**Background**

A rental firm lends small robots to workshops for machine tending and packing, a few weeks at a time. Each one is shipped, bolted down by people new to robots, driven into its limits now and then, and sent on. The firm needs a six-axis industrial robot arm that stands this. The control cabinet is a separate product.

**Goals**

- Carry 3 kg at the tool flange at reduced speed, and 2 kg without a break.
- Reach at least 520 mm from the upright first axis to the tool flange.
- Turn at least 300° about the first axis.
- Move the first three axes at 130°/s or more, and the last three at 200°/s or more.
- Return to a taught point within ±0.1 mm.
- Hold its pose, with its load, when the power fails.
- Survive a full-speed overrun at any end of travel for the price of one cheap part.
- Carry all its wiring inside, with two 3 mm air lines and twelve signal wires to the forearm.
- Let drive parts that wear sooner than the gears be changed without opening a joint.

**Constraints**

- 400 arms a year; making cost at most 4,500 dollars without the cabinet.
- At most 26 kg.
- Bench: four M8 screws on a 156 mm square; base at most 220 mm wide.
- Tool face: ISO 9409-1-31.5-4-M5.
- Supply from the cabinet: 220 V, 360 W in a work cycle.
- Dry workshops with dust; no wash-down.
- The maker is a machine shop with a jobbing foundry. The foundry sets at most twelve risers and twelve chills on a casting. Fitters build about eight arms a week by hand.

---

**What full reach asks of the joints**

1. *Lengths.* The upper arm is 215 mm. The wrist centre lies 254 mm along and 100 mm above the elbow axis, so √(254² + 100²) = 273 mm from it. The hand adds 94 mm. Full reach is 215 + 273 + 94 = 582 mm.

2. *Static torque with 3 kg, arm level.* I estimate 11.8 kg of links and drives beyond J2, centred 0.27 m out.
   - J2: 3 × 9.81 × 0.582 + 11.8 × 9.81 × 0.27 = 48 N m, about 49 with all cables.
   - J3: 3 × 9.81 × 0.367 = 10.8 N m for the load, about 22 with the links.
   - J5: 3 × 9.81 × 0.094 = 2.8 N m, about 3.3 with the hand. J4 sees the same when the hand points sideways.

3. *Links in aluminium.* Iron is 2.7 times as dense, and J2 has only a few newton metres to spare.

**Gears meant to hold a tenth of a millimetre**

4. *Strain wave reducers on every axis.* A planetary gear with 3 arcminutes of play moves the flange by 582 × 0.00087 = 0.5 mm, which rules it out. Each reducer has its own crossed roller output bearing.

| Axis | Motor, W | Ratio | Speed, °/s | Rated / peak, N m | Static load, N m |
|---|---|---|---|---|---|
| J1 | 200 | 100 | 176 | 40 / 82 | none |
| J2 | 400 | 100 | 176 | 52 / 107 | 49 |
| J3 | 100 | 120 | 148 | 24 / 54 | 22 |
| J4 | 100 | 80 | 237 | 7.8 / 23 | 3.3 |
| J5 | 50 | 80 | 237 | 5.4 / 19 | 3.3 |
| J6 | 50 | 50 | 400 | 3.7 / 12 | depends on the tool |

   J1 only accelerates: about 2.1 kg m² at full reach, so 40 N m gives 19 rad/s² and top speed in 0.16 s, the rotor left out. J3's motor is the tightest, at an estimated 0.29 of its 0.32 N m.

5. *A fork at J2, J3 and J5.* A one-sided arm is simpler, but leaves one bearing to take every side load. With a second bearing, J2 is held at two places 86 mm apart. J1's peak then loads them with 82 / 0.086 = 950 N. The second bearings float on wave springs, so they don't fight the crossed rollers.

6. *The J2 output screws.* Eight M5 on a 40 mm circle carry 107 N m by friction: 107 / 0.020 / 0.15 / 8 = 4.5 kN of clamp each. That is about 320 MPa in a class 12.9 screw.

**Six motors and one harness in the same space**

7. *J1's motor stands beside the axis.* Under the reducer it would block the only way up for the cables. A 1:1 belt leaves the reducer's bore free for a sleeve of 19 mm bore. The motor's corners reach into the rear box, so the base stays 192 mm wide.

8. *J2's motor lies on its axis.* A belted motor would have to lie in the neck, which is 80 mm wide; the motor is 114 mm long and the harness rises there. On the axis it needs no belt, but it sticks out under a raised pad of the cover, and the cables must pass round it.

9. *J3's motor lies across the upper arm's hollow web, and J5's across the forearm.* Each is 105 mm behind its joint, so J2 and J3 lift less. J4's motor sits under its axis in the elbow. J6's drives direct.

10. *J4 takes J3's size of reducer.* J4 is rated far below that unit's 22 N m, but its bore passes a sleeve, 17 mm inside, for seven leads and tubes. Both take the same design of input pulley.

**Wires that must bend for years**

11. I keep every twisting bundle under 360° a metre each way.
   - J1: a bight round the column, 170° over 0.506 m = 336°/m.
   - J2: a loop 280 mm long that rolls on a drum round the motor.
   - J3: its tongue is 80 mm wide, and a twist of 85° there would be 1,060°/m. So the bundle is coiled like a clock spring, 690° at radius 27 mm, and bends instead.
   - J4: a loop in the elbow's tail, 175° over 0.495 m = 354°/m.
   - J5: one turn under the forearm cover, 110° over 0.345 m = 319°/m.

   These free lengths, and the life of the harness, are still to be proved by cycling.

**Stops that a beginner may hit**

12. *J1.* A fixed stop needs 10° for the lug, 20° for each of two buffers and 6° of wall: 56°, leaving 304°. That just passes, but the foot turns only in steps of 90°, so a user can't always turn the dead sector away. A loose steel dog between the lug and the buffers gives 340°.

13. *J2, J3 and J5* land on rubber pads 10 mm thick. J5's lie on the root of its fork and leave it 110° each way; without them it would turn 120°, but land metal on metal. *J4* turns a loose steel ring, meant to bend before the reducer is harmed. *J6* has no stop, and no wiring crosses it.

**Making 400 a year**

- *Seven structural pieces: A356 sand castings, milled.* A block for the base alone would be 287 × 192 × 185 mm, about 27.5 kg, and the undercuts inside it would be slow to mill. Seven die-casting tools don't suit 400 a year. Castings get 1.2° of draft, 2 mm of stock and walls of about 5 mm. Shapes feed themselves where they can: the wrist body's room has 12 mm corners, which saves risers.
- *Covers: moulded ABS, 2.5 mm, in two-plate moulds without slides.* One forearm cover fits both sides. The cable guide is moulded in PA6.
- *Plates: laser-cut steel.* J3 and J5 share one motor plate.
- *Round pieces: turned.* 6061 for disc, input pulleys and nose; C45 for tool flange and wrist stub. The two cable sleeves are sawn from stainless tube, and the stop dog is milled from C45.
- *Cable saddle, and J3's post, spool and liner: printed PA12*. The first three would need costly moulds; the liner is a simple ring, printed along with them.
- *Bought:* motors with battery-backed absolute encoders, reducers, belts, the small pulleys, bearings, seals, sockets and screws.

**Assembly and service**

1. Fit J1's reducer, buffers, dog and output disc in the base. Screw the shoulder on from below through the deck, then fit pulley and motor.
2. Draw the tested harness up through the sleeve. Fit J2's motor and reducer.
3. Screw on the upper arm with J3's reducer, then the elbow. Close the fork with the support cheek, which finds its place on its two bearings.
4. Fit J3's drive and wind the cable coil in the empty elbow. Add J4's drive, reducer, stop ring and forearm.
5. Set the wrist body in its fork, with J5's reducer, bearing, stub and drive. Push in the hand, built on the bench.
6. Clip the harness with each slack untwisted, tension the belts, set the zeros with pins and keys, and close the covers.

Driven pulleys have no flange on their open side, so a belt slides off once its motor is drawn back.

**Check against the brief**

- *3 kg:* not yet shown. J2 is at 49 of 52 N m on estimated masses, and brakes on J4 and J6 will take 1.5 N m more, so the links must be weighed. A load centred 50 mm beyond the flange adds another 1.5 N m. Even without the brakes, that leaves J2 only about 1.5 N m, and J3 and J5 about 0.5 N m each. These are the thinnest margins in the arm.
- *2 kg without a break:* about 43 N m on J2, 45 with the brakes asked for below; heating to be tested.
- *Reach:* met, 582 mm for 520. *First axis:* met, 340° for 300°.
- *Speeds:* met by the ratings; the slowest are 148 and 237°/s, for 130 and 200.
- *±0.1 mm:* to be tested.
- *Hold without power:* missed in part. J2, J3 and J5 have brakes. J1, J4 and J6 have none, to save cost and room. On a level bench no weight turns J1, but a load held off the axis of J4 or J6 sinks slowly, and can trap a hand. J4 and J6 must take flat brakes, which are still to be found: the usual kind, 34 mm long, would push J4's motor through the elbow's back wall and J6's across its own leads. The power socket needs four more pins, and the forearm must lose what the hand gains in length. At up to 0.22 kg each, the brakes bring J2 to about 50.5 of 52 N m and J3 to 22.5 of 24, so a 3 kg load centred 50 mm beyond the flange leaves neither any margin. The links must get lighter, or both joints need larger drives. Each 10 mm more of hand also puts 3 × 9.81 × 0.01 = 0.3 N m on J5.
- *Overrun:* missed by estimate on J5 and also on J1 to J3, and not yet shown on J4. On J5 a 3 kg load centred 50 mm beyond the flange, the hand and the geared-up rotor make about 0.13 kg m², which is ½ × 0.13 × 4.14² = 1.1 J at full speed. The motor can push on with 19 N m over 5°, another 1.7 J. I estimate that the round wrist sinks about 5 mm into its 10 mm pad for these 2.8 J, so metal doesn't meet. But the rotor is nearly half of that inertia, so about 0.5 J of its own and the motor's 1.7 J pass through the reducer. Over 5° that is 2.2 / 0.087 = 25 N m on average, and more at the end, against a peak of 19 N m. J5 still needs a stop that gives further and a lower torque limit in its drive, both to be worked out. J1 to J3 need such a limit too: a drive that pushes at its reducer's peak leaves no room for the rotor's share. J2's pad must also grow: at full reach the arm brings ½ × 2.1 × 3.07² = 9.9 J, and 107 N m over 4 mm of pad, 72 mm from the axis, another 5.9 J, but the pad takes only about 14 J before metal meets. J1's buffer must take more too: it is sized for 10.4 J, but 82 N m over the 7° before metal meets adds 10 J to the arm's 9.9 J. All stops are still to be tested, J5's first.
- *Wiring, air and signals:* met; all leads run inside, and a 12-pin socket and two 3 mm air unions sit on the forearm.
- *Drive parts that wear first:* these are the belts; met by layout. J1's is reached from below, so the arm is unbolted and dowels put it back; the base's sockets come off so that the belt passes over the harness. For J4's, the leads are parted in the elbow. J4's drive comes out with little room to spare.
- *Mass:* 23 kg, an estimate, to be weighed; the two brakes add about 0.4 kg. *Base width:* met, 192 mm of at most 220.
- *Bench and tool faces:* met; four 8.5 mm holes on a 156 mm square, and four M5 on a 31.5 mm circle with a 40 mm pilot. *Supply:* 220 V met, as all six motors are made for it; 360 W to be tested.
- *Dust:* met only in part. Covers, bottom plate and hatch have gaskets, and reducers have seals. The bottom plate's gasket lies in a recess 1.35 mm deep; laid under the whole plate, it would push the screw heads 1 mm out of the foot, onto the bench. But J1's gap is open. It needs a rubbing seal that still lets the zero key in, and whose drag on J1's motor must be worked out.
- *Cost:* not costed. Sand castings, shared pieces, simple moulds and an unbraked J1 serve it; brakes on J4 and J6 add to it. Quotes and fitting hours must be added up against the 4,500 dollars.
- *Foundry and fitters:* twelve risers and twelve chills a casting aren't shown to be enough; the feeding of all seven must be worked out. Nor are eight arms a week by hand, for which a first build must be timed.

One limit is still open: with J2 far back, the elbow's tail can meet the rear box, and no stop in the arm prevents it. The cabinet's controller must be asked to.

**A sinking load, harsh stops and an open gap**

The model that follows doesn't yet have the two brakes or the seal in J1's gap. Both hold up the arm's release, and so do the stops of J1, J2, J3 and J5, which still overload their reducers, since renters bring loads, beginners and dust.

design.py (build123d, millimetres) builds the pieces and their assembly, and ends with product, the parts list, where each made piece names the folder of its shop programs. Its other words: bodies: what moves as one, the first standing still; joins: how the copies of a body hold; joints: a tree, each at 0 in the pose drawn; couples: gears, screws, belts and cables; followers: pushed along until they touch; cables: drawn only; order: each copy with the way it comes from, and how far; show: about six seconds of the product at work; stands: false if it is held, hung or bolted down; mounted: what a wall, door or bench holds; pushed: stays until it is moved on; carries: the load of its use; yearly: how many are made in a year; spec: the ratings, loads, sizes and flows of such a product; drives: what moves each axis; tools: tool points with their payload. Part 1 of 5:

FILE: design.py
"""Six-axis industrial arm of the 3 kg class: cast links, moulded covers, servo motors and strain wave reducers."""

import math
from collections import defaultdict
from functools import cache
from typing import NamedTuple

from build123d import *


# ---------------------------------------------------------------- axes and pose
J2_HEIGHT, UPPER_ARM, ELBOW_OFFSET, FOREARM, HAND = 305, 215, 100, 254, 94
LEAN, RAISE, NOD = 14, 25, 47  # upper arm back from upright, forearm above level, wrist down from the forearm
J1_SWING, J2_SWING, J3_UP, J3_DOWN, J4_SWING, J5_SWING, J6_SWING = 170, 110, 95, 75, 175, 110, 360

# Each link has its own frame: x forward, y across, with the near side at -y.
BASE = Location()
SHOULDER = Pos(0, 0, J2_HEIGHT)
ARM = SHOULDER * Rot(0, -LEAN, 0)
ELBOW = ARM * Pos(0, 0, UPPER_ARM) * Rot(0, LEAN - RAISE, 0)
FORE = ELBOW * Pos(0, 0, ELBOW_OFFSET)
WRIST = FORE * Pos(FOREARM, 0, 0) * Rot(0, NOD, 0)

# ---------------------------------------------------------------- shop sizes
DRAFT, WALL, STOCK, BLEND = 1.2, 5, 2, 8  # sand castings
SKIN, SKIN_DRAFT, SHUT_OFF = 2.5, 2, 5  # moulded covers; the lean of a window's edge, where steel shuts on steel
GASKET, SEAM = 2, 1.35  # foam as cut, and as squeezed under a cover
WELL, COVER_GRIP = 6.4, 3.5  # a cover screw's well, and the plastic under its head
LEAD = 0.5  # lead-in of bores and spigots
ZERO_PIN, ZERO_NOTCH = 3, (4, 12, 1.5)  # at an axis's zero a pin passes two reamed holes, or a 4 mm key lies in two notches
PITCH = {3: 0.5, 4: 0.7, 5: 0.8, 6: 1, 8: 0.75, 12: 1}  # M8 and M12 are the fittings' fine threads
CLEAR = {3: 3.4, 4: 4.5, 5: 5.5, 6: 6.6}
HEAD = {3: 5.5, 4: 7, 5: 8.5, 6: 10}
KEY = {3: 2.5, 4: 3, 5: 4, 6: 5}
ORING, GROOVE_WIDTH, GROOVE_DEPTH = 1.5, 2, 1.15
ORINGS = {"J2": 60, "J2 motor": 50, "J2 output": 27, "J6": 37, "J6 motor": 34}  # bores; they shut the grease of the two cup units in


# ---------------------------------------------------------------- bought drives
class Frame(NamedTuple):
    """Standard face of a servo motor."""
    square: float
    corners: float
    flange: float
    pcd: float
    screws: int
    pilot: float
    boss: float
    shaft: float
    flat: float
    end_thread: int
    brake: float
    encoder: float


class Servo(NamedTuple):
    watts: int
    frame: Frame
    stator: float
    braked: bool
    shaft: float
    grams: float

    @property
    def length(self):
        return self.stator + self.braked * self.frame.brake + self.frame.encoder


class Unit(NamedTuple):
    """Strain wave reducer. Its flange seats on z = 0, the output looks up and the input down."""
    od: float
    flange: float
    pcd: float
    screws: int
    screw: int
    body: float
    below: float
    above: float
    out: float
    out_pcd: float
    out_screws: int
    out_screw: int
    end: float = 0
    bore: float = 0
    shaft: float = 0
    end_d: float = 0
    end_pcd: float = 0


class Belt(NamedTuple):
    """HTD 3M stage with two equal pulleys."""
    teeth: int
    length: float
    width: float

    @property
    def radius(self):
        return self.teeth * BELT_PITCH / (2 * math.pi)

    @property
    def centres(self):
        return (self.length - self.teeth * BELT_PITCH) / 2


FRAME_40 = Frame(40, 54, 5, 46, 2, 30, 2.5, 8, 3.5, 3, 34, 16)
FRAME_60 = Frame(60, 79, 6, 70, 4, 50, 3, 14, 6.5, 5, 29, 20)
SERVO_200, SERVO_400 = Servo(200, FRAME_60, 48, False, 30, 750), Servo(400, FRAME_60, 65, True, 30, 1500)
SERVO_100, SERVO_100U = Servo(100, FRAME_40, 52, True, 25, 620), Servo(100, FRAME_40, 52, False, 25, 400)
SERVO_50, SERVO_50B = Servo(50, FRAME_40, 38, False, 25, 290), Servo(50, FRAME_40, 38, True, 25, 510)
PLUG, PLUG_SHIFT = (6, 10, 12), 6  # a motor's two plugs: height, width, length; each so far off the middle

J1_UNIT = Unit(95, 8, 84, 12, 3, 74, 25.5, 19, 62, 46, 8, 4, end=31.5, bore=21, shaft=26, end_d=34, end_pcd=27.5)
J2_UNIT = Unit(93, 10, 82, 8, 5, 56, 3, 38, 54, 40, 8, 5)
J3_UNIT = J4_UNIT = Unit(84, 7, 74, 12, 3, 64, 28.5, 20, 54, 40, 12, 3, end=35.5, bore=19, shaft=24, end_d=32, end_pcd=25.5)
J5_UNIT = Unit(66, 6, 58, 8, 3, 50, 9, 12, 38, 26, 8, 3, end=18, shaft=8)  # flange and body lie the other way round
J6_UNIT = Unit(56, 7, 48, 6, 3, 42, 0, 20, 56, 48, 6, 3, bore=20)  # its output is the outer ring, with a spigot
J2_BODY, NOSE_OUT = 72, 3  # round the J2 unit's roller bearing; how far an output stands out of its housing
LIP_SEAL, INPUT_BEARING, J5_INPUT_BEARING = (2.5, 3.5), (5, 6), (8, 16, 4)  # height of the section and width; bore, outside and width
RATIO = {1: 100, 2: 100, 3: 120, 4: 80, 5: 80, 6: 50}

BELT_PITCH, BELT_BACK, BELT_LAND = 3, 0.8, 0.38
BELT_TOOTH = [(0.35, 1.15), (0.65, 0.94), (0.88, 0.55), (1, 0)]
GROOVE, GROOVE_DEEP, RIM, RIM_OVER = 2, 1.28, 1.2, 2  # a pulley's grooves and flanges
J1_BELT, J3_BELT, J4_BELT, J5_BELT = Belt(48, 255, 9), Belt(40, 330, 6), Belt(40, 207, 6), Belt(24, 282, 6)
BELT_PLAY, HUB, SET_SCREW = 1.3, {1: 7, 3: 7, 4: 0, 5: 0}, 6
J1_PULLEY, J3_PULLEY = (5, 6, RIM), (6, 3, RIM)  # input pulleys, J4's as J3's: recess, web, flange
SPACER = {1: 6, 3: 3, 4: 2.5, 5: 12}  # between a motor shaft's shoulder and its pulley
J2_BEARING, J3_BEARING, J5_BEARING = (90, 106, 8), (60, 78, 10), (25, 37, 7)
FLOAT, SPRING_FREE, RING_PLAY = 1, 3, 0.03  # their outer rings float on wave springs: height as fitted, and free; play in the bore

# ---------------------------------------------------------------- base
FOOT, FOOT_HIGH, FOOT_CORNER, FOOT_HOLES, FOOT_HOLE = 190, 15, 10, 156, 8.5
PAD_LONG, PAD_HIGH, PAD_FACE = 94, 32, 95.5  # the datum pads, milled
FRONT_LONG, FRONT_HIGH, FRONT_FACE, FOOT_BLEND = 116, 9, 93, (4.5, 8)  # the datum face milled into the foot's front; width and radius of the column's blend
SPOT_FACE, FOOT_DOWEL, FOOT_DOWELS = (18, 2.5), 6, [(88, 66), (-88, -66)]  # the dowel holes are blind, in the underside
COLUMN, COLLAR, FLARE_FROM, FLARE_TO, BASE_HIGH = 180, 192, 122, 176, 185
BOX_WIDE, BOX_LOW, BOX_HIGH, BOX_BACK, BOX_ROUND = 130, 12, 142, -191, 8
BOX_MID = (BOX_LOW + BOX_HIGH) / 2
DECK_LOW, DECK_HIGH, J1_SEAT = 152, 160, 161
POSTS, POST, POST_END = [(x, y) for x in (-46, -20) for y in (-44, 44)], 11, 109  # carry the J1 motor plate
TRAY, TRAY_CORNER, TRAY_DEEP, TRAY_SCREWS, TRAY_THICK = 180, 58, 4, 186, 1.5  # bottom plate
PANEL, PANEL_WINDOW, PANEL_SEAT, PANEL_THICK = (116, 108), (88, 86), -187, 4  # connector plate
PANEL_SCREWS = [(y, BOX_MID + z) for y in (-52, 52) for z in (-46, 0, 46)]
SOCKETS = {"Power": ((-21, 56), 32, 40, 32), "Signal": ((24, 51.5), 24, 31, 24)}  # place, shell, flange, screw square: neither takes the other's plug
AIR_IN, EARTH_AT, BASE_CLIP = [(12, 73), (26, 73)], (-36, 83), (-33, -45)
EARTH_BLOCK, EARTH_BLOCK_AT, EARTH_BLOCK_SCREWS = (12, 29, 9), (-35, 103.5), [(0, -11), (0, 11)]
BOARD, BOARD_AT, BOARD_HOLES, BOARD_LIFT, BOARD_THICK = (66, 40), (8, 98), (58, 32), 8, 1.6
# J1's stop: a lug under the shoulder pushes a steel dog along a greased trough onto a rubber buffer, and at last against the trough's end
LUG, LUG_HIGH, LUG_HALF, LUG_CAST, ROOF = (71, 86.5), 9, 5, 6.5, 80  # radii; degrees to each side, milled and as cast; the rim that keeps the dog down
TROUGH, TROUGH_FLOOR, TROUGH_CORNER, DOG_HIGH, DOG_HALF, DOG_PLAY = (71, 88), 155.5, 4.25, 30, 14, 0.25
FENCE, FENCE_TOP, ABUTMENT = 67, 175, 6  # the trough's inner wall; it and the abutments are milled 2 clear of the lug and the screw heads
BUFFER, BUFFER_HIGH, BUFFER_HALF = (70.5, 86.5), 14, 10  # inner and outer face; 90 Shore A: it takes a full-speed overrun, 10.4 J at 2.7 kN, before metal meets
J1_STOP, J1_SOLID = 172, 179  # the dog meets the buffer, and the trough's end
DOG_FLOAT, TROUGH_HALF = J1_STOP + LUG_HALF + DOG_HALF - 180, J1_SOLID + LUG_HALF + 2 * DOG_HALF - 180
BUFFER_AT = DOG_FLOAT + DOG_HALF + BUFFER_HALF
DISC, DISC_PCD, DISC_SPIGOT = 136, 120, 64  # between the J1 output and the shoulder
J1_SLEEVE, J4_SLEEVE, SLEEVE_IN = (20, 19, 74), (18, 17, 74), 7  # outside, bore, length; depth of the J1 seat
J4_SLEEVE_IN, J4_LIP = 5.5, 16  # the J4 sleeve stands on a lip of this bore, so its guard stays 3 clear of the pulley's screws
GUARD = (4, 1.5)  # rubber guards on their free ends: grip and wall

# ---------------------------------------------------------------- shoulder, from J2
UNDERSIDE = BASE_HIGH + 1 - J2_HEIGHT
COLLAR_TOP, CONE_TOP = -103.5, -84
BARREL, TONGUE, BARREL_SIDE = 114, 41.5, 40.4  # diameter; half width as cast, and as milled
NECK = [(-103.5, 84, 66, 58), (-93, 72, 50, 41), (-80.5, 61, 41.5, 27), (-65, 54, 40.3, 17), (-49, 51.5, 40, 13), (-32, 51, 40, 12), (-15, 51, 40, 12)]  # height, half depth, half width, corner
NECK_PLUG, NECK_PLUG_SEAT = (0, -72), -39.8  # a screw shuts the hole through which a hook guides the harness
J2_SEAT, J2_WALL, J2_POCKET, J2_TUNNEL, J2_ZERO = 12, 8, 99, 82, (0, -53)
# The harness crosses J2 as one rolling loop: it winds off a drum on the motor, and rises and sinks in a guide on the arm
LOOP, LOOP_AT, LOOP_ROOT = 14, -66.5, 230  # across the bundle; its plane; where it is tied to the drum, in degrees from +x toward +z
DRUM, DRUM_ARC, DRUM_LONG = (33.2, 35), (21, 240), 27  # radii, ends, length
DRUM_FLANGE, DRUM_WALL, DRUM_WIDE, TIE_AT = 49.5, 1.5, LOOP + 1, -80
TIE = (4.8, 1.2)  # the ties' width and thickness
FLOOR_THICK = 12

# ---------------------------------------------------------------- upper arm, from J2
LOW_END, TOP_END, WAIST = 62, 58, 760  # radii of the ends and of the hollow back
CHEEK_IN, CHEEK_FLOOR, CHEEK_OUT = 43, 49, 60
WEB = [(46, 89, 5), (46, 136, 3), (59, 146, 1), (45.5, 153.8, 1), (-42, 143.9, 1.5), (-42, 87, 2), (-8, 62.5, 7), (8, 62.5, 7)]  # four of its faces lie square to what meets them
WEB_WALL, WEB_SCREWS, WEB_SEAT = 8, [(37, 96), (37, 141), (-33, 93), (-33, 133)], -51
ARM_SCREWS = [(x, z) for x in (-46, 46) for z in (47, 196)]
COVER_FACE, COVER_SLOPE, COVER_ROUND = 88, 4, 6
LOW_PAD, TOP_PAD, RIDGE = (39, 120, 19), (37, 102, 15), 36  # radius, height, slope of the side; width of the ridge between
RIDGE_ENDS = (20, 92)  # both lie inside the pads
BELT_PAD = (29, 90, 30)  # over the J3 belt
J3_SEAT, J3_TILT, J3_ZERO = 44, 4.5, (0, -50)
J3_MOTOR = (J3_BELT.centres * math.sin(math.radians(J3_TILT)), UPPER_ARM - J3_BELT.centres * math.cos(math.radians(J3_TILT)))
PLATE, PLATE_SLOTS, PLATE_THICK, SLIDE = (46, 66), [(u, v) for u in (-12, 12) for v in (-27, 27)], 5, 4  # plate of a 40 mm motor
LOOP_CLIP, LOOP_CLIP_SEAT, LOOP_TILT, ARM_CLIP, CLIP_SEAT = (33, 74), -58.5, 15, (3.5, 152), -51
GUIDE_SEAT, GUIDE_FLOOR, GUIDE_WALL, GUIDE_DRAFT, GUIDE_HOOP, GUIDE_NOSE = -58, 1.4, 1.8, 0.75, 54, 20  # the loop runs on its floor, the fixed run under it
GUIDE = [(-37.5, 0), (-37.5, 55, 40), (-44.5, 100, 40), (-44.5, 167.5, 31), (51, 167.5, 60), (51, 0)]  # inside its wall
GUIDE_GAP = [(5, 39.5), (70, 39.5), (70, 91), (40, 85, 3), (32, 95, 3), (5, 95, 5)]  # here the fixed run dives under the floor
GUIDE_FENDER, GUIDE_ARCH, GUIDE_SCREWS = (55, 80), (8.5, 33.5, 6), [(48.5, 34), (-45, 63), (-42, 169), (47, 156)]
STOP_PAD = (16, 60, 10)  # 80 Shore A, met one or two degrees past the limits of J2, J3 and J5; pressed flat it takes 14 J in 4 mm, before any metal meets

# ---------------------------------------------------------------- elbow, from J3
HOUSE_HALF, HOUSE_HIGH, HOUSE_CORNER, HOUSE_FRONT, HOUSE_BACK, ELBOW_HALF = 55, 104, 16, 88, -60, 40
TAIL = [(HOUSE_BACK, 57, 151, 55, 16, 36), (-85, 58.2, 148.4, 54.2, 16, 38), (-108, 60, 144, 53, 17, 38), (-127, 63, 134, 50.5, 18, 34), (-139, 68, 120, 46, 18, 26), (-146, 76, 105, 37, 12, 14)]  # x, bottom, top, half width, upper and lower corners
ARCH, ARCH_AT, ARCH_FLARE = 172, (4, -108), 48  # the scoop over each cheek: one arc, wide enough at both ends for J3's limits
THROAT, THROAT_ROUND = 62, 24
SIDE_HOLES = [(70, 77), (70, 137)]
TAIL_SCREWS, TAIL_GRIP = [(-34, 75), (34, 75), (-44.5, 130), (44.5, 130)], 14
J4_SEAT, J4_WALL, J4_POST_END, J4_POST_THICK, J4_RELIEF = 72, 11, 31.5, 9, 28
J4_POSTS = [(y, z) for y in (-32, 32) for z in (98, 109)]
J4_SHAFT_ROOM, J4_SHAFT_GAP = 20, 3.5  # a cored recess round the end of the J4 motor's shaft, wide enough for the belt's take-up
J3_WALL, J3_TUNNEL, J3_DATUM = 7, 50, 30
# The harness crosses J3 as a clock spring: a coil in the tongue, which winds and unwinds between a post on the upper arm and a spool on the elbow
COIL, COIL_RADIUS, COIL_AT, COIL_ENDS = 13, 27, (3, -4.5), (-24, 5.5)  # across the bundle; radius and centre halfway through J3's travel; levels
COIL_ROOT, COIL_TURN, COIL_STEP = 210, 690, 30  # degrees: where it leaves the post, from +x toward +z; how far it winds back from there; from corner to corner
COIL_LAY, RISER_LAY = 720, -150  # degrees by which the leads are laid up over the coil (and J4's loop), and over the fixed run after it
J3_POST, J3_POST_WALL, J3_POST_TIES, J3_POST_WRAP = 24, 1.7, (8, 98), 180  # its ties and the bundle's fixed wrap, in degrees before the root
J3_TUBE, J3_BRIDGE, J3_EAR, J3_POST_SCREWS = 44, 2.5, (23, 14, 4), [(x, UPPER_ARM + 6) for x in (-47, 47)]  # across the post's tube; its bridge's thickness; length, width and thickness of its ears
SPOOL_FLAT, SPOOL_WALL, SPOOL_SLOPE, SPOOL_TIES, SPOOL_FOOT = 20, 2, 10, (-5, 5), (9, 3)
SPOOL_FLANGE, SPOOL_ROOF, SPOOL_SCREWS = (-39, 45, -36.5, 33.5, 26), -15, [(-J3_UNIT.out_pcd / 2, 0), (0, -J3_UNIT.out_pcd / 2)]  # it passes the housing's open back
LINER, LINER_COLLAR, LINER_SEAT = 80, 6, WALL - ELBOW_HALF  # across its flange; the length of its collar
PRINT_WALL, PRINT_PLAY = 1.5, 0.4  # the thin walls of these three, and their pilots' play
HATCH, HATCH_AT, HATCH_SEAT, HATCH_THICK, HATCH_WINDOW = (64, 60, 6.5), 26, 149.5, 1.5, (50, 46, 12)  # over the J4 belt
HATCH_SCREWS = [(HATCH_AT + u, v) for u in (-27, 27) for v in (-25, 25)]
# J4's stop: a pin in the forearm's back takes a loose ring along by its inner tab, until the outer tab ends its notch
STOP_RING, STOP_TABS, STOP_PIN, STOP_RADIUS, J4_STOP = (86, 95, 5), (33.5, 51, 10), (8, 16), 38, 177  # bore, outside, thickness; radii and width
STOP_SEAT, STOP_PLAY, STOP_ROOT, STOP_NOTCH_AT = 84, 0.25, 1, -47
RING_FLOAT = J4_STOP + math.degrees(math.asin((STOP_PIN[0] + STOP_TABS[2]) / 2 / STOP_RADIUS)) - 180
PLUG_PLATE, PLUG_PLATE_THICK, PLUG_PLATE_SCREWS = (29.5, 76, 145), 3, [(-14, 140), (14, 140)]  # the harness parts here: half width, bottom, top
COUPLERS, COUPLER = {"Power": (20, 116), "Signal": (38, 128.6)}, (9, 30, 3)  # width and level of each; height, length, flange
AIR_MID, ELBOW_CLIP, GROMMET = [(-23.5, 115), (23.5, 115)], (-9, 84), (13, 16, 17)  # the grommet's bore, groove and rim
J4_BUNDLE, TAIL_CLIP = 11, (9, 84)  # the forearm's leads: across, and their clip's screw in the plate's back

# ---------------------------------------------------------------- forearm, along J4 from above J3
FORE_BACK, FORE_HALF, FORK, FORK_FLOOR = 89.5, 46, 34, 39.5
ROOT, ROOT_HALF, ROOT_MOUTH = 190, 26, 174  # the fork's root is cut back for the wrist's swing
FORE_SCREWS = [(96.5, -33), (96.5, 33), (214, -44.5), (214, 44.5), (FOREARM + 44.5, 0)]
PANEL_FACE, PANEL_HALF, RAMP = 64, 40, 30  # the raised face of a forearm cover, and its run-up from the seam
FORE_WALL, KEY_HOLE, FORK_CAST, FORK_MILLED = 7, 47, 35, 201
J5_SEAT, J5_PLATE, J5_ZERO, J5_TURN = 41, 34.5, (37, 14), 22.5  # the reducer is turned so that no screw head lies under the belt
J5_MOTOR = (FOREARM - J5_BELT.centres, 0)
STUB_FLANGE, STUB_PILOT, STUB_PCD, STUB_BORE = 55, 38, 47, 19
USER_SOCKET, AIR_OUT, PORT_SEAT, FORE_CLIP = (116, 14), [(116, -22), (116, -6)], 50.5, (206, 14)

# ---------------------------------------------------------------- wrist, from its centre
WRIST_D, WRIST_HALF, WRIST_FRONT, NOSE_FRONT = 82, 33, 56, 75
WRIST_ROOM, J5_SPIGOT, NOSE_SPIGOT, NOSE_PCD, J6_SEAT = (-22.5, 22.5, 28, 12), 16, 58, 70, 63  # the room's round corners let each wall feed the next
FLANGE, FLANGE_THICK, FLANGE_GRIP = 56, 5, 2
TOOL_PILOT, TOOL_PCD, TOOL_RECESS, TOOL_PIN = 40, 31.5, 20, 5  # ISO 9409-1-31.5-4-M5; the pilot stands 6 free


# ================================================================ modelling aids
WAYS = {"+X": Vector(1, 0, 0), "-X": Vector(-1, 0, 0), "+Y": Vector(0, 1, 0), "-Y": Vector(0, -1, 0), "+Z": Vector(0, 0, 1), "-Z": Vector(0, 0, -1)}
UP = (Align.CENTER, Align.CENTER, Align.MIN)
CENTRE = [(0, 0)]


def tan(degrees):
    return math.tan(math.radians(degrees))


def point(way, level, spot=(0, 0)):
    """The point at that level of an axis; spot gives the other two coordinates, in their usual order."""
    return Vector(*{"X": (level, *spot), "Y": (spot[0], level, spot[1]), "Z": (*spot, level)}[way[1]])


def seat(way, level, spot=(0, 0), toward=None):
    """The place whose z axis looks that way."""
    return Plane(point(way, level, spot), x_dir=toward or ((0, 1, 0) if way[1] == "X" else (1, 0, 0)), z_dir=WAYS[way]).location


def circle_of(pcd, count, centre=(0, 0), start=None):
    first = 180 / count if start is None else start
    turns = [math.radians(first + 360 * k / count) for k in range(count)]
    return [(centre[0] + pcd / 2 * math.cos(t), centre[1] + pcd / 2 * math.sin(t)) for t in turns]


def shifted(spots, centre, turn=0):
    c, s = math.cos(math.radians(turn)), math.sin(math.radians(turn))
    return [(centre[0] + u * c - v * s, centre[1] + u * s + v * c) for u, v in spots]


def outline(corners):
    """A sketch through corners (u, v) or (u, v, radius)."""
    with BuildSketch() as sketch:
        with BuildLine():
            Polyline(*[c[:2] for c in corners], close=True)
        make_face()
        for corner in (c for c in corners if len(c) > 2):
            fillet(sketch.vertices().sort_by_distance((*corner[:2], 0))[0], corner[2])
    return sketch.sketch


def oblong(u0, u1, v0, v1, radius=0):
    return outline([(u, v, radius) if radius else (u, v) for u, v in ((u0, v0), (u1, v0), (u1, v1), (u0, v1))])


def sector(radii, first, last):
    """A piece of a ring, between two angles."""
    (r0, r1), at = radii, lambda r, turn: Vector(r, 0).rotate(Axis.Z, turn)
    with BuildSketch() as sketch:
        with BuildLine():
            for r in radii:
                CenterArc((0, 0), r, first, last - first)
            for turn in (first, last):
                Line(at(r0, turn), at(r1, turn))
        make_face()
    return sketch.sketch


def bow(radii, half, corner=0):
    """A piece of a ring on -x, so many degrees to each side."""
    with BuildSketch() as sketch:
        add(sector(radii, 180 - half, 180 + half))
        if corner:
            fillet(sketch.vertices(), corner)
    return sketch.sketch


def upright(sketch, z0, z1):
    """A plan outline, drawn from z0 up to z1."""
    return Solid.extrude(Plane.XY.offset(z0) * sketch.face(), (0, 0, z1 - z0))


def slab(sketch, y0, y1, draft=DRAFT):
    """A side outline (x, z), drawn from y0 to y1 and narrowing by the draft."""
    face = sketch.face() if sketch.face().normal_at().Z > 0 else -sketch.face()
    long = (0, 0, abs(y1 - y0))
    solid = Plane.XZ.offset(-y0) * (Solid.extrude_taper(face, long, draft) if draft else Solid.extrude(face, long))
    return solid if y1 < y0 else solid.mirror(Plane.XZ.offset(-y0))


def parted(sketch, half):
    """A side outline, drafted both ways from the parting at y = 0."""
    return slab(sketch, 0, half).fuse(slab(sketch, 0, -half))


def boss(way, start, end, d, spot=(0, 0), draft=0):
    """A round boss from one level of an axis to another."""
    plane, long = Plane(point(way, start, spot), z_dir=point(way, end - start)), abs(end - start)
    return Solid.make_cone(d / 2, d / 2 - long * tan(draft), long, plane) if draft else Solid.make_cylinder(d / 2, long, plane)


def section(way, level, low, high, half, corner, belly=0):
    """A rounded section across X or Z: low to high, half to each side of the parting, from which it leans in. belly: the corners at the low end."""
    lean, belly = half * tan(DRAFT), belly or corner
    sketch = outline([(high, 0), (high - lean, half, corner), (low + lean, half, belly), (low, 0), (low + lean, -half, belly), (high - lean, -half, corner)])
    plane = Plane((level, 0, 0), (0, 0, 1), (-1, 0, 0)) if way == "X" else Plane.XY.offset(level)
    return plane * sketch.face()


def turned(profile, way="+Z"):
    """A half section (radius, level), turned about an axis."""
    with BuildPart() as part:
        with BuildSketch(Plane.XZ):
            add(outline(profile))
        revolve(axis=Axis.Z)
    return part.part if way == "+Z" else seat(way, 0) * part.part


def broken(profile):
    """A half section whose corners (radius, level, chamfer) are chamfered."""
    points = []
    for before, corner, after in zip(profile[-1:] + profile, profile, profile[1:] + profile[:1]):
        for other in (before, after) if len(corner) > 2 else ():
            share = corner[2] / math.dist(corner[:2], other[:2])
            points.append((corner[0] + (other[0] - corner[0]) * share, corner[1] + (other[1] - corner[1]) * share))
        points += [corner] if len(corner) == 2 else []
    return points


class Cut(NamedTuple):
    """A machined feature. The tool comes from `way`, and cuts from the level `top` to the level `floor` at each spot.

    face: all above the floor. bore: a round pocket. spot: a spot face. ring: from d out to `size`, round a spigot or as a groove.
    pocket: size = (length, width, corner). trough: size = (radii, degrees to each side of -x, corner). flats: two, d apart.
    hole, tap, ream: d is the nominal size; size = (diameter, depth) of a counterbore.
    """
    kind: str
    name: str
    way: str
    top: float
    floor: float
    d: float = 0
    spots: list = CENTRE
    size: object = None
    fit: bool = False
    through: bool = False

    @property
    def depth(self):
        return abs(self.top - self.floor)

    @property
    def drill(self):
        return {"tap": self.d - PITCH.get(self.d, 0), "ream": round(self.d - 0.2, 1)}.get(self.kind, self.d)

    @property
    def drilled(self):
        """Depth of the drill's full diameter."""
        return self.depth + (0.5 if self.through else {"tap": 3 * PITCH.get(self.d, 0), "ream": 1}.get(self.kind, 0))


def face_off(name, way, level):
    return Cut("face", name, way, level, level)


def oring_groove(seal, way, level):
    bore = ORINGS[seal] - 0.5
    return Cut("ring", f"{seal} O-ring groove", way, level, level - GROOVE_DEPTH * sum(WAYS[way]), bore, size=bore + 2 * GROOVE_WIDTH)


def cutter(cut):
    """What a cut takes away, with its mouth on z = 0."""
    r, deep, clear = cut.d / 2, cut.depth, 250
    if cut.kind in ("face", "pocket"):
        long, wide, corner = cut.size or (800, 800, 1)
        with BuildPart() as block:
            with BuildSketch(Plane.XY.offset(-deep)):
                RectangleRounded(long, wide, corner)
            extrude(amount=clear)
        return block.part
    if cut.kind == "trough":
        return upright(bow(*cut.size), -deep, clear)
    if cut.kind == "flats":
        return Part([upright(oblong(-clear, clear, *sorted((side * r, side * clear))), -deep, clear) for side in (-1, 1)])
    if cut.kind == "ring":
        inside = [(r - 2 * LEAD, LEAD), (r, -LEAD)] if cut.fit else []
        return turned([(r, -deep), (cut.size / 2, -deep), (cut.size / 2, clear), (r, clear), *([(r, LEAD)] if cut.fit else []), *inside])
    if cut.kind in ("bore", "spot"):
        deep += cut.through
        mouth = [(r, -LEAD), (r + 2 * LEAD, LEAD), (r, LEAD)] if cut.fit else []
        return turned([(0, -deep), (r, -deep), *mouth, (r, clear), (0, clear)])
    tip = [(0, -cut.drilled - cut.drill / 2 * tan(20)), (cut.drill / 2, -cut.drilled)]
    step = [] if cut.kind == "hole" else [(r, -cut.drilled)] if cut.through else [(cut.drill / 2, -deep), (r, -deep)]
    mouth = [(r, -cut.size[1]), (cut.size[0] / 2, -cut.size[1]), (cut.size[0] / 2, 4)] if cut.size else [(r, 4)]
    return turned([*tip, *step, *mouth, (0, 4)])


def cutters(cuts):
    """The cutters of a list of cuts, each in its place."""
    return [seat(cut.way, cut.top, spot) * tool for cut in cuts for tool in [cutter(cut)] for spot in cut.spots]


def machined(blank, cuts):
    with BuildPart() as part:
        add(blank)
        for cut in cuts:
            add(cutters([cut]), mode=Mode.SUBTRACT)
    return part.part


def named(cuts, name):
    return next(cut for cut in cuts if cut.name == name)


# ================================================================ castings: outer body, less its core, less the cuts
# ---------------------------------------------------------------- base
J1_OUT, J1_ZERO, BOLTS = J1_SEAT + J1_UNIT.above, [(0, (COLLAR - WALL) / 2)], circle_of(FOOT_HOLES * math.sqrt(2), 4)
BASE_CUTS = [
    face_off("foot", "-Z", 0),
    Cut("pocket", "bottom plate seat", "-Z", 0, TRAY_DEEP, size=(TRAY, TRAY, TRAY_CORNER)),
    Cut("bore", "bottom gasket seat", "-Z", TRAY_DEEP, TRAY_DEEP + SEAM, COLUMN - 2 * WALL + 9),
    Cut("bore", "motor posts", "-Z", POST_END - STOCK, POST_END, POST + 5, POSTS),
    Cut("flats", "datum pads", "-Z", 0, PAD_HIGH + 1.5, 2 * PAD_FACE),
    Cut("pocket", "front datum", "-Z", 0, FRONT_HIGH, spots=[(FRONT_FACE + 7, 0)], size=(14, FRONT_LONG, 6.25)),
    Cut("hole", "foot holes", "-Z", 0, FOOT_HIGH, FOOT_HOLE, BOLTS, through=True),
    Cut("ream", "dowel holes", "-Z", 0, 9, FOOT_DOWEL, FOOT_DOWELS),
    Cut("tap", "bottom plate", "-Z", TRAY_DEEP, TRAY_DEEP + 5.7, 4, circle_of(TRAY_SCREWS, 4)),
    Cut("tap", "motor plate", "-Z", POST_END, POST_END + 10, 4, POSTS),
    face_off("rim", "+Z", BASE_HIGH),
    Cut("bore", "fence and abutments", "+Z", FENCE_TOP + STOCK, FENCE_TOP, COLLAR - 2 * WALL - 1),
    Cut("bore", "reducer seat", "+Z", J1_SEAT + STOCK, J1_SEAT, 2 * FENCE),
    Cut("bore", "reducer bore", "+Z", J1_SEAT, DECK_LOW, J1_UNIT.body, fit=True, through=True),
    Cut("trough", "dog's trough", "+Z", FENCE_TOP, TROUGH_FLOOR, size=(TROUGH, TROUGH_HALF, TROUGH_CORNER)),
    Cut("pocket", "zero notch", "+Z", BASE_HIGH, BASE_HIGH - 2, spots=J1_ZERO, size=ZERO_NOTCH),
    Cut("tap", "reducer", "+Z", J1_SEAT, DECK_LOW, J1_UNIT.screw, circle_of(J1_UNIT.pcd, J1_UNIT.screws), through=True),
    Cut("spot", "bolt seats", "+Z", FOOT_HIGH, FOOT_HIGH - SPOT_FACE[1], SPOT_FACE[0], BOLTS),
    Cut("hole", "key holes", "+Z", DECK_HIGH, DECK_LOW, 12, circle_of(DISC_PCD, 6), through=True),
    Cut("pocket", "connector plate seat", "-X", BOX_BACK, PANEL_SEAT, spots=[(0, BOX_MID)], size=(*PANEL, 8)),
    Cut("pocket", "gasket seat", "-X", PANEL_SEAT, PANEL_SEAT + SEAM, spots=[(0, BOX_MID)], size=(PANEL_WINDOW[0] + 9, PANEL_WINDOW[1] + 9, 4.5)),
    Cut("tap", "connector plate", "-X", PANEL_SEAT, PANEL_SEAT + 7.2, 4, PANEL_SCREWS),
]


def column(inset, low, high):
    """The flared column."""
    r0, r1 = COLUMN / 2 - inset, COLLAR / 2 - inset
    with BuildPart() as part:
        with BuildSketch(Plane.XZ):
            with BuildLine():
                Polyline((r1, FLARE_TO), (r1, high), (0, high), (0, low), (r0, low), (r0, FLARE_FROM))
                Spline((r0, FLARE_FROM), (r1, FLARE_TO), tangents=[(0, 1), (0, 1)])
            make_face()
        revolve(axis=Axis.Z)
    return part.part


@cache
def base_body():
    under = -STOCK - COLLAR / 2 * tan(DRAFT)
    with BuildPart() as body:
        extrude(section("Z", under - 1, -FOOT / 2 - 1, FOOT / 2 + 1, FOOT / 2, FOOT_CORNER), amount=30, dir=(0, 0, 1))
        add(parted(oblong(-FOOT, FOOT, under - 1, FOOT_HIGH), FOOT), mode=Mode.INTERSECT)
        add(parted(outline([(-PAD_LONG / 2 - 2, under - 1), (PAD_LONG / 2 + 2, under - 1), (PAD_LONG / 2 + 2, PAD_HIGH, 5), (-PAD_LONG / 2 - 2, PAD_HIGH, 5)]), PAD_FACE + STOCK))
        add(column(0, 0, BASE_HIGH + STOCK))
        add(parted(outline([(BOX_BACK, BOX_LOW, 3), (-40, BOX_LOW), (-40, BOX_HIGH), (BOX_BACK, BOX_HIGH, BOX_ROUND)]), BOX_WIDE / 2))
        fillet([edge for edge in body.edges(Select.NEW) if edge.center().Z > PAD_HIGH], BLEND)
        r, toe = COLUMN / 2, FOOT_HIGH - FOOT / 2 * tan(DRAFT)
        add(turned([(0, toe), (r + FOOT_BLEND[0], toe), (r, FOOT_HIGH + 1, FOOT_BLEND[1]), (r, PAD_HIGH - 5), (0, PAD_HIGH - 5)]))
        add(parted(oblong(2 * BOX_BACK, FOOT, under, 2 * BASE_HIGH), FOOT), mode=Mode.INTERSECT)
    return body.part


@cache
def base_core():
    """Column, rear box and the well above the deck, with a print at each opening."""
    low, high, half = BOX_LOW + WALL + 1, BOX_HIGH - WALL, BOX_WIDE / 2 - WALL
    with BuildPart() as core:
        add(column(WALL, -30, BASE_HIGH + 30))
        add(boss("+Z", BASE_HIGH + STOCK, BASE_HIGH + 30, COLLAR))
        add(boss("+Z", DECK_LOW, DECK_HIGH, COLLAR), mode=Mode.SUBTRACT)
        add(boss("+Z", DECK_HIGH, J1_SEAT + STOCK, J1_UNIT.od + 8), mode=Mode.SUBTRACT)
        add(boss("+Z", DECK_LOW - 1, DECK_HIGH + 5, J1_UNIT.body - 2 * STOCK))
        add(parted(oblong(PANEL_SEAT + 10.5, -40, low, high, 5), half))
        add(parted(oblong(BOX_BACK - 30, PANEL_SEAT + 15, BOX_MID - PANEL_WINDOW[1] / 2, BOX_MID + PANEL_WINDOW[1] / 2), PANEL_WINDOW[0] / 2))
        add([boss("+Z", POST_END - STOCK, DECK_LOW + 1, POST, spot) for spot in POSTS], mode=Mode.SUBTRACT)
        guided, end = DOG_FLOAT + DOG_HALF + 2, BUFFER_AT + BUFFER_HALF
        walls = [bow(radii, guided) for radii in ((FENCE - STOCK, TROUGH[0] + STOCK), (TROUGH[1] - STOCK, COLLAR / 2))]
        abutments = [sector((FENCE + 1, COLLAR / 2), first, first + ABUTMENT) for first in (180 + end, 180 - end - ABUTMENT)]
        add([upright(plan, DECK_HIGH - 1, FENCE_TOP + STOCK) for plan in walls + abutments], mode=Mode.SUBTRACT)
        add(upright(bow((FENCE, COLLAR / 2), TROUGH_HALF + 4), TROUGH_FLOOR - WALL - 1, DECK_LOW + 1), mode=Mode.SUBTRACT)
    return core.part


def make_base():
    return machined(base_body() - base_core(), BASE_CUTS)


# ---------------------------------------------------------------- shoulder
J2_OUT, J2_MOTOR_SEAT = J2_SEAT + J2_UNIT.above, J2_SEAT - J2_WALL
BEARING_SEAT = -CHEEK_IN - 0.5  # both support bearings start here
J2_JOURNAL = BEARING_SEAT - J2_BEARING[2] - 0.5
SHOULDER_CUTS = [
    face_off("lug end", "-Z", UNDERSIDE - LUG_HIGH),
    Cut("bore", "underside", "-Z", UNDERSIDE, UNDERSIDE, 2 * LUG[0]),
    Cut("ring", "skirt", "-Z", UNDERSIDE, UNDERSIDE, 2 * LUG[1], size=COLLAR + 26),
    Cut("trough", "roof and lug flanks", "-Z", UNDERSIDE - LUG_HIGH, UNDERSIDE, size=((LUG[0] - 7, LUG[1] + 7), 180 - LUG_HALF, 6.25)),
    Cut("pocket", "zero notch", "-Z", UNDERSIDE, UNDERSIDE + 2, spots=J1_ZERO, size=ZERO_NOTCH),
    Cut("bore", "disc pilot", "-Z", UNDERSIDE, UNDERSIDE + FLOOR_THICK, DISC_SPIGOT, fit=True, through=True),
    Cut("tap", "disc", "-Z", UNDERSIDE, UNDERSIDE + FLOOR_THICK, 6, circle_of(DISC_PCD, 6, start=30), through=True),
    Cut("ring", "far side", "+Y", TONGUE, BARREL_SIDE, J2_POCKET - 12, size=BARREL + 12),
    Cut("bore", "reducer pocket", "+Y", BARREL_SIDE, J2_SEAT, J2_POCKET),
    Cut("bore", "reducer pilot", "+Y", J2_SEAT, J2_SEAT - J2_UNIT.below - 0.5, J2_UNIT.body, fit=True),
    Cut("bore", "motor pilot", "+Y", J2_SEAT - J2_UNIT.below - 0.5, J2_MOTOR_SEAT - STOCK, FRAME_60.pilot, fit=True, through=True),
    oring_groove("J2", "+Y", J2_SEAT),
    Cut("tap", "reducer", "+Y", J2_SEAT, J2_MOTOR_SEAT - STOCK, J2_UNIT.screw, circle_of(J2_UNIT.pcd, J2_UNIT.screws), through=True),
    Cut("tap", "motor", "+Y", J2_SEAT, J2_MOTOR_SEAT - STOCK, 4, circle_of(FRAME_60.pcd, 4), through=True),
    Cut("ream", "zero hole", "+Y", BARREL_SIDE, BARREL_SIDE - 6, ZERO_PIN, [J2_ZERO]),
    Cut("bore", "journal end", "-Y", J2_JOURNAL - STOCK, J2_JOURNAL, J2_BEARING[0] + 10),
    Cut("ring", "side", "-Y", J2_JOURNAL, -BARREL_SIDE, J2_BEARING[0] + 4, size=BARREL + 18),
    Cut("ring", "journal", "-Y", J2_JOURNAL, BEARING_SEAT, J2_BEARING[0] + 0.02, size=BARREL + 14, fit=True),
    Cut("bore", "motor seat", "-Y", J2_JOURNAL, J2_MOTOR_SEAT, J2_TUNNEL, fit=True),
    Cut("bore", "motor O-ring seat", "-Y", J2_MOTOR_SEAT, J2_MOTOR_SEAT + GROOVE_DEPTH, FRAME_60.pilot + 2 * GROOVE_WIDTH),
    Cut("spot", "plug seat", "-Y", -TONGUE, NECK_PLUG_SEAT, 9, [NECK_PLUG]),
    Cut("tap", "plug", "-Y", NECK_PLUG_SEAT, NECK_PLUG_SEAT + WALL, 4, [NECK_PLUG], through=True),
]


def neck(inset):
    return Solid.make_loft([section("Z", z - inset * (k < 3), -a + inset, a - inset, half - inset, corner - inset).outer_wire() for k, (z, a, half, corner) in enumerate(NECK)])


def barrel():
    return turned([(0, -TONGUE), (BARREL / 2 - 1, -TONGUE, 2), (BARREL / 2, 0), (BARREL / 2 - 1, TONGUE, 2), (0, TONGUE)], "+Y")


def stop_lug():
    """As cast, with stock all round."""
    return upright(sector((LUG[0] - STOCK, LUG[1] + 1), -LUG_CAST, LUG_CAST), UNDERSIDE - LUG_HIGH - STOCK, COLLAR_TOP - 1)


@cache
def shoulder_body():
    under = UNDERSIDE - STOCK - COLLAR / 2 * tan(DRAFT)
    with BuildPart() as body:
        add(turned([(0, under - 1), (COLLAR / 2, under - 1), (COLLAR / 2, COLLAR_TOP, 9), (30, CONE_TOP), (0, CONE_TOP)]))
        add(parted(oblong(-COLLAR, COLLAR, under, 0), COLLAR), mode=Mode.INTERSECT)
        add(neck(0))
        add(barrel())
        fillet(body.edges(Select.NEW), BLEND)
        add(boss("+Y", -TONGUE, J2_JOURNAL - STOCK, J2_BEARING[0] + 8, draft=3))
        add(stop_lug())
    return body.part


@cache
def shoulder_core():
    """Collar, neck and the motor's side of the barrel; through the wall to the reducer's side."""
    rim, ring = COLLAR / 2 - WALL, DISC / 2 + 2
    slope = (CONE_TOP - COLLAR_TOP) / (COLLAR / 2 - 30)
    roof = lambda r: CONE_TOP - WALL - (r - 30) * slope
    floor = UNDERSIDE + FLOOR_THICK
    with BuildPart() as core:
        add(neck(WALL))
        add(boss("+Z", roof(ring - WALL) - 3, 0, 2 * (ring - WALL) - 1), mode=Mode.INTERSECT)  # the ring wall runs unbroken up into the neck
        add(boss("+Y", J2_MOTOR_SEAT - STOCK, TONGUE, BARREL - 2), mode=Mode.SUBTRACT)
        add(turned([(0, UNDERSIDE - 30), (rim, UNDERSIDE - 30), (rim, roof(rim), 3), (ring, roof(ring), 3), (ring, UNDERSIDE + WALL), (ROOF, UNDERSIDE + WALL), (ROOF, UNDERSIDE - STOCK), (ring, UNDERSIDE - STOCK), (ring, UNDERSIDE - 6), (DISC_SPIGOT / 2 - STOCK, UNDERSIDE - 6),
                    (DISC_SPIGOT / 2 - STOCK, floor), (ring - WALL, floor, 2), (ring - WALL, roof(ring - WALL), 2), (25, roof(25)), (0, roof(25))]))
        add([stop_lug(), upright(sector((ring - 1, COLLAR / 2), -LUG_CAST, LUG_CAST), UNDERSIDE + 0.5, CONE_TOP)], mode=Mode.SUBTRACT)
        bore, room, pocket = J2_TUNNEL / 2 - 1.5, BARREL / 2 - WALL - 1, J2_POCKET / 2 - STOCK
        add(turned([(0, J2_JOURNAL - 25), (bore, J2_JOURNAL - 25), (bore, 7 - TONGUE), (room, 7 - TONGUE, 4), (room, J2_MOTOR_SEAT - STOCK, 4), (FRAME_60.pilot / 2 - STOCK, J2_MOTOR_SEAT - STOCK),
                    (FRAME_60.pilot / 2 - STOCK, J2_SEAT + STOCK), (pocket, J2_SEAT + STOCK, 3), (pocket, TONGUE + 25), (0, TONGUE + 25)], "+Y"))
    return core.part


def make_shoulder():
    return machined(shoulder_body() - shoulder_core(), SHOULDER_CUTS)


# ---------------------------------------------------------------- upper arm and its support cheek
J3_AT = (0, UPPER_ARM)
J3_PLATE_SCREWS = shifted(PLATE_SLOTS, J3_MOTOR, 90 + J3_TILT)

UPPER_ARM_CUTS = [
    face_off("rim", "+Y", CHEEK_OUT),
    Cut("tap", "cover", "+Y", CHEEK_OUT, CHEEK_OUT - 8, 3, ARM_SCREWS),
    Cut("tap", "motor plate", "+Y", CHEEK_OUT, CHEEK_OUT - 10, 4, J3_PLATE_SCREWS),
    Cut("hole", "J2 output", "+Y", CHEEK_OUT, CHEEK_IN, CLEAR[5], circle_of(J2_UNIT.out_pcd, J2_UNIT.out_screws), through=True),
    Cut("ream", "J3 zero hole", "+Y", CHEEK_FLOOR, CHEEK_IN, ZERO_PIN, shifted([J3_ZERO], J3_AT), through=True),
    face_off("web end", "-Y", -CHEEK_IN),
    Cut("bore", "J2 housing room", "-Y", CHEEK_IN, J2_OUT - NOSE_OUT + 0.6, J2_BODY + 4),
    Cut("bore", "J2 pilot", "-Y", J2_OUT - NOSE_OUT + 0.6, J2_OUT, J2_UNIT.out, fit=True),
    oring_groove("J2 output", "-Y", J2_OUT),
    Cut("ream", "J2 zero hole", "-Y", CHEEK_IN, CHEEK_FLOOR + 1, ZERO_PIN, [J2_ZERO], through=True),
    Cut("bore", "J3 seat", "-Y", CHEEK_IN, J3_SEAT, J3_UNIT.od + 2, [J3_AT]),
    Cut("bore", "J3 bore", "-Y", J3_SEAT, CHEEK_OUT - 4, J3_UNIT.body, [J3_AT], fit=True, through=True),
    Cut("tap", "J3 reducer", "-Y", J3_SEAT, J3_SEAT + 6.5, J3_UNIT.screw, circle_of(J3_UNIT.pcd, J3_UNIT.screws, J3_AT)),
    Cut("tap", "support cheek", "-Y", -CHEEK_IN, 15 - CHEEK_IN, 5, WEB_SCREWS),
]
CHEEK_CUTS = [  # the cheek has no dowels: it finds its place on the two bearings, and is then screwed tight
    face_off("rim", "-Y", -CHEEK_OUT),
    Cut("bore", "guide seats", "-Y", GUIDE_SEAT - STOCK, GUIDE_SEAT, 11, GUIDE_SCREWS),
    Cut("bore", "loop clip seat", "-Y", LOOP_CLIP_SEAT - STOCK, LOOP_CLIP_SEAT, 11, [LOOP_CLIP]),
    Cut("bore", "clip seat", "-Y", CLIP_SEAT - STOCK, CLIP_SEAT, 11, [ARM_CLIP]),
    Cut("bore", "screw seats", "-Y", WEB_SEAT - STOCK, WEB_SEAT, 16, WEB_SCREWS),
    Cut("tap", "cover", "-Y", -CHEEK_OUT, 8 - CHEEK_OUT, 3, ARM_SCREWS),
    Cut("tap", "cable post", "-Y", -CHEEK_OUT, 8 - CHEEK_OUT, 3, J3_POST_SCREWS),
    Cut("tap", "guide", "-Y", GUIDE_SEAT, GUIDE_SEAT + 8, 3, GUIDE_SCREWS),
    Cut("tap", "loop clip", "-Y", LOOP_CLIP_SEAT, LOOP_CLIP_SEAT + 8, 4, [LOOP_CLIP]),
    Cut("tap", "clip", "-Y", CLIP_SEAT, STOCK - CHEEK_IN, 4, [ARM_CLIP], through=True),
    Cut("hole", "web", "-Y", WEB_SEAT, STOCK - CHEEK_IN, CLEAR[5], WEB_SCREWS, through=True),
    face_off("inner face", "+Y", -CHEEK_IN),
    Cut("bore", "J2 window", "+Y", -CHEEK_IN, -CHEEK_OUT + 3, J2_BEARING[1] - 5, through=True),
    Cut("bore", "J2 bearing", "+Y", -CHEEK_IN, BEARING_SEAT - J2_BEARING[2] - FLOAT, J2_BEARING[1] + RING_PLAY, fit=True),
    Cut("bore", "J3 window", "+Y", -CHEEK_IN, -CHEEK_OUT + 2, J3_BEARING[1] - 5, [J3_AT], through=True),
    Cut("bore", "J3 bearing", "+Y", -CHEEK_IN, BEARING_SEAT - J3_BEARING[2] - FLOAT, J3_BEARING[1] + RING_PLAY, [J3_AT], fit=True),
]


def arm_outline(inset=0):
    """Two round ends, a straight front and a hollow back."""
    low, top, back = LOW_END - inset, TOP_END - inset, WAIST + inset
    height = ((low + back) ** 2 - (top + back) ** 2 + UPPER_ARM ** 2) / (2 * UPPER_ARM)
    centre, j3 = Vector(-math.sqrt((low + back) ** 2 - height ** 2), height), Vector(*J3_AT)
    front = Vector(1, 0).rotate(Axis.Z, math.degrees(math.asin((low - top) / UPPER_ARM)))
    below, above = centre.normalized() * low, j3 + (centre - j3).normalized() * top
    with BuildSketch() as sketch:
        with BuildLine():
            Line(front * low, j3 + front * top)
            ThreePointArc(j3 + front * top, j3 + Vector(0, top), above)
            ThreePointArc(above, centre + Vector(back, 0), below)
            ThreePointArc(below, (0, -low), front * low)
        make_face()
    return sketch.sketch


def cheek(side, inner, reach=(11, 11)):
    """A tray, open to the outside, with the bosses for its cover's screws; the lower and the upper reach so far in."""
    top = side * (CHEEK_OUT + STOCK)
    with BuildPart() as tray:
        add(slab(arm_outline(), side * inner, top))
        hollow = slab(arm_outline(WALL), top + side, side * CHEEK_FLOOR, 3)
        add(hollow.fillet(3, hollow.faces().sort_by(Axis.Y)[0 if side > 0 else -1].edges()), mode=Mode.SUBTRACT)
        for x, z in ARM_SCREWS:
            add(slab(oblong(*sorted((x - math.copysign(reach[z > UPPER_ARM / 2], x), x + (12 if x > 0 else -9))), z - 6, z + 6, 4), side * (CHEEK_FLOOR - 1), top, 3))
    return tray.part


@cache
def upper_arm_body():
    top, end, (mx, mz) = CHEEK_OUT + STOCK, -CHEEK_IN - STOCK, J3_MOTOR
    with BuildPart() as body:
        add(cheek(1, CHEEK_IN))
        add(slab(outline(WEB), CHEEK_IN, end))
        fillet(body.faces().filter_by(Plane.XZ).sort_by(Axis.Y)[1].inner_wires()[0].edges(), 2.5)
        add(boss("+Y", CHEEK_FLOOR - 1, CHEEK_OUT - 6, J2_BODY + 16, draft=15))
        add(boss("+Y", CHEEK_FLOOR - 1, top, J2_UNIT.out + 6, draft=3))
        add(boss("+Y", CHEEK_FLOOR - 1, CHEEK_OUT - 4, J3_UNIT.od + 2, J3_AT, 5))
        for side in (-1, 1):  # rails for the motor plate
            add(slab(Pos(mx, mz) * Rot(0, 0, J3_TILT) * oblong(side * 28 - 6.5, side * 28 + 6.5, -20, 20, 4), CHEEK_FLOOR - 1, top, 3))
        add(boss("+Y", top + 1, CHEEK_IN, J3_UNIT.body - 2 * STOCK, J3_AT, 2), mode=Mode.SUBTRACT)
        add(slab(Pos(mx, mz) * Rot(0, 0, J3_TILT) * oblong(-22.5, 22.5, -24, 30, 4), top + 1, CHEEK_IN, 2), mode=Mode.SUBTRACT)
        with BuildSketch(mode=Mode.PRIVATE) as room:
            add(outline([corner[:2] for corner in (WEB[0], (WEB[0][0], WEB[3][1]), *WEB[4:])]))
            offset(amount=1.5 - WEB_WALL, kind=Kind.INTERSECTION)
            with Locations(*WEB_SCREWS):
                Circle(6.5, mode=Mode.SUBTRACT)
            fillet(room.vertices(), 2.5)
        add(slab(room.sketch, end, CHEEK_IN), mode=Mode.SUBTRACT)
    return body.part


def make_upper_arm():
    return machined(upper_arm_body(), UPPER_ARM_CUTS)


@cache
def support_cheek_body():
    top, inner, floor, (mx, mz) = -CHEEK_OUT - STOCK, STOCK - CHEEK_IN, 1 - CHEEK_FLOOR, J3_MOTOR
    with BuildPart() as body:
        add(cheek(-1, CHEEK_IN - STOCK, reach=(6, 11)))
        add(slab(arm_outline(2) & oblong(-2 * LOW_END, 2 * LOW_END, -2 * LOW_END, ARM_SCREWS[0][1]), floor, 3 - CHEEK_OUT, 3))
        add(boss("+Y", floor, 3 - CHEEK_OUT, 2 * LOW_END - 5, draft=3))
        add(boss("+Y", floor, 2 - CHEEK_OUT, J3_BEARING[1] + 12, J3_AT, 5))
        add([boss("+Y", floor, WEB_SEAT - STOCK, 14, spot, 5) for spot in WEB_SCREWS])
        add([boss("+Y", floor, level - STOCK, 10, spot, 3) for spot, level in ((ARM_CLIP, CLIP_SEAT), (LOOP_CLIP, LOOP_CLIP_SEAT))])
        for x, z in GUIDE_SCREWS:
            add(slab(wall_lug(x, z, 5.5) & arm_outline(2.5), floor, GUIDE_SEAT + 1.5, 3))
            add(boss("+Y", floor, GUIDE_SEAT - STOCK, 10, (x, z), 3))
        add([slab(wall_lug(x - math.copysign(4, x), z, 5.5) & arm_outline(2.5), floor, top, 3) for x, z in J3_POST_SCREWS])
        for d, spot in ((J2_BEARING[1], (0, 0)), (J3_BEARING[1], J3_AT)):
            add(boss("+Y", top - 1, inner, d - 5 - 2 * STOCK, spot, 2), mode=Mode.SUBTRACT)
        add(slab(oblong(mx - 26, mx + 16, mz - 16, mz + 31, 8), -CHEEK_FLOOR - 1, inner, 3), mode=Mode.SUBTRACT)  # way for the J3 motor's leads
    return body.part


def make_support_cheek():
    return machined(support_cheek_body(), CHEEK_CUTS)


# ---------------------------------------------------------------- elbow housing
J3_OUT, J4_AT, J4_ZERO = J3_SEAT - J3_UNIT.above, (0, ELBOW_OFFSET), HOUSE_HIGH / 2 - 2
ALONG_X = (ZERO_NOTCH[1], ZERO_NOTCH[0], ZERO_NOTCH[2])
J3_JOURNAL = BEARING_SEAT - J3_BEARING[2] - 0.5
STOP_NOTCH = round(shifted([(STOP_TABS[1] - 0.5, STOP_TABS[2] / 2)], (0, 0), RING_FLOAT)[0][1], 1)  # half its length
ELBOW_CUTS = [
    Cut("bore", "J3 flange room", "+Y", ELBOW_HALF, J3_SEAT - J3_UNIT.flange - 4.5, J3_UNIT.od + 4),
    Cut("bore", "J3 housing room", "+Y", J3_SEAT - J3_UNIT.flange - 4.5, J3_OUT + NOSE_OUT - 0.6, J3_UNIT.body + 4),
    Cut("bore", "J3 pilot", "+Y", J3_OUT + NOSE_OUT - 0.6, J3_OUT, J3_UNIT.out, fit=True),
    Cut("bore", "datum bore", "+Y", J3_OUT, J3_OUT - J3_WALL - STOCK, J3_DATUM, fit=True, through=True),  # the journal is set up from it
    Cut("hole", "J3 output", "+Y", J3_OUT, J3_OUT - J3_WALL - STOCK, CLEAR[3], circle_of(J3_UNIT.out_pcd, J3_UNIT.out_screws), through=True),
    Cut("tap", "cable spool", "+Y", J3_OUT, J3_OUT - J3_WALL - STOCK, 3, SPOOL_SCREWS, through=True),
    Cut("tap", "far side holes", "+Y", HOUSE_HALF, HOUSE_HALF - 7, 4, SIDE_HOLES),
    Cut("ream", "zero hole", "+Y", ELBOW_HALF, ELBOW_HALF - 6, ZERO_PIN, [J3_ZERO]),
    Cut("ring", "side", "-Y", J3_JOURNAL, -ELBOW_HALF + 0.3, J3_BEARING[0] + 5, size=J3_BEARING[0] + 32),
    Cut("bore", "journal end", "-Y", J3_JOURNAL - STOCK, J3_JOURNAL, J3_BEARING[0] + 10),
    Cut("ring", "journal", "-Y", J3_JOURNAL, BEARING_SEAT, J3_BEARING[0] + 0.02, size=J3_BEARING[0] + 28, fit=True),
    Cut("bore", "screw seat", "-Y", J3_JOURNAL, J3_OUT - J3_WALL, J3_TUNNEL, fit=True),
    Cut("tap", "near side holes", "-Y", -HOUSE_HALF, 7 - HOUSE_HALF, 4, SIDE_HOLES),
    face_off("front", "+X", HOUSE_FRONT),
    Cut("bore", "stop ring seat", "+X", HOUSE_FRONT, STOP_SEAT, STOP_RING[1] + 2 * STOP_PLAY, [J4_AT]),
    Cut("pocket", "stop notch", "+X", HOUSE_FRONT, STOP_SEAT, spots=[(STOP_NOTCH_AT, ELBOW_OFFSET)], size=(11, 2 * STOP_NOTCH, 1.5)),
    Cut("bore", "J4 seat", "+X", STOP_SEAT, J4_SEAT, J4_UNIT.od + 2, [J4_AT]),
    Cut("bore", "J4 bore", "+X", J4_SEAT, J4_SEAT - J4_WALL, J4_UNIT.body, [J4_AT], fit=True, through=True),
    Cut("tap", "J4 reducer", "+X", J4_SEAT, J4_SEAT - 6, J4_UNIT.screw, circle_of(J4_UNIT.pcd, J4_UNIT.screws, J4_AT)),
    face_off("back", "-X", HOUSE_BACK),
    Cut("bore", "motor posts", "-X", J4_POST_END - STOCK, J4_POST_END, 12.5, J4_POSTS),
    Cut("tap", "motor plate", "-X", J4_POST_END, J4_POST_END + J4_POST_THICK, 4, J4_POSTS, through=True),
    Cut("tap", "cover and plug plate", "-X", HOUSE_BACK, HOUSE_BACK + 12, 3, TAIL_SCREWS + PLUG_PLATE_SCREWS, through=True),
    Cut("pocket", "hatch seat", "+Z", ELBOW_OFFSET + HOUSE_HIGH / 2, HATCH_SEAT, spots=[(HATCH_AT, 0)], size=HATCH),
    Cut("pocket", "hatch gasket seat", "+Z", HATCH_SEAT, HATCH_SEAT - SEAM, spots=[(HATCH_AT, 0)], size=(HATCH_WINDOW[0] + 9, HATCH_WINDOW[1] + 9, HATCH_WINDOW[2] + 4.5)),
    Cut("pocket", "zero notch", "+Z", ELBOW_OFFSET + HOUSE_HIGH / 2, ELBOW_OFFSET + J4_ZERO, spots=[(HOUSE_FRONT, 0)], size=ALONG_X),
    Cut("tap", "hatch", "+Z", HATCH_SEAT, HATCH_SEAT - 5, 3, HATCH_SCREWS, through=True),
]
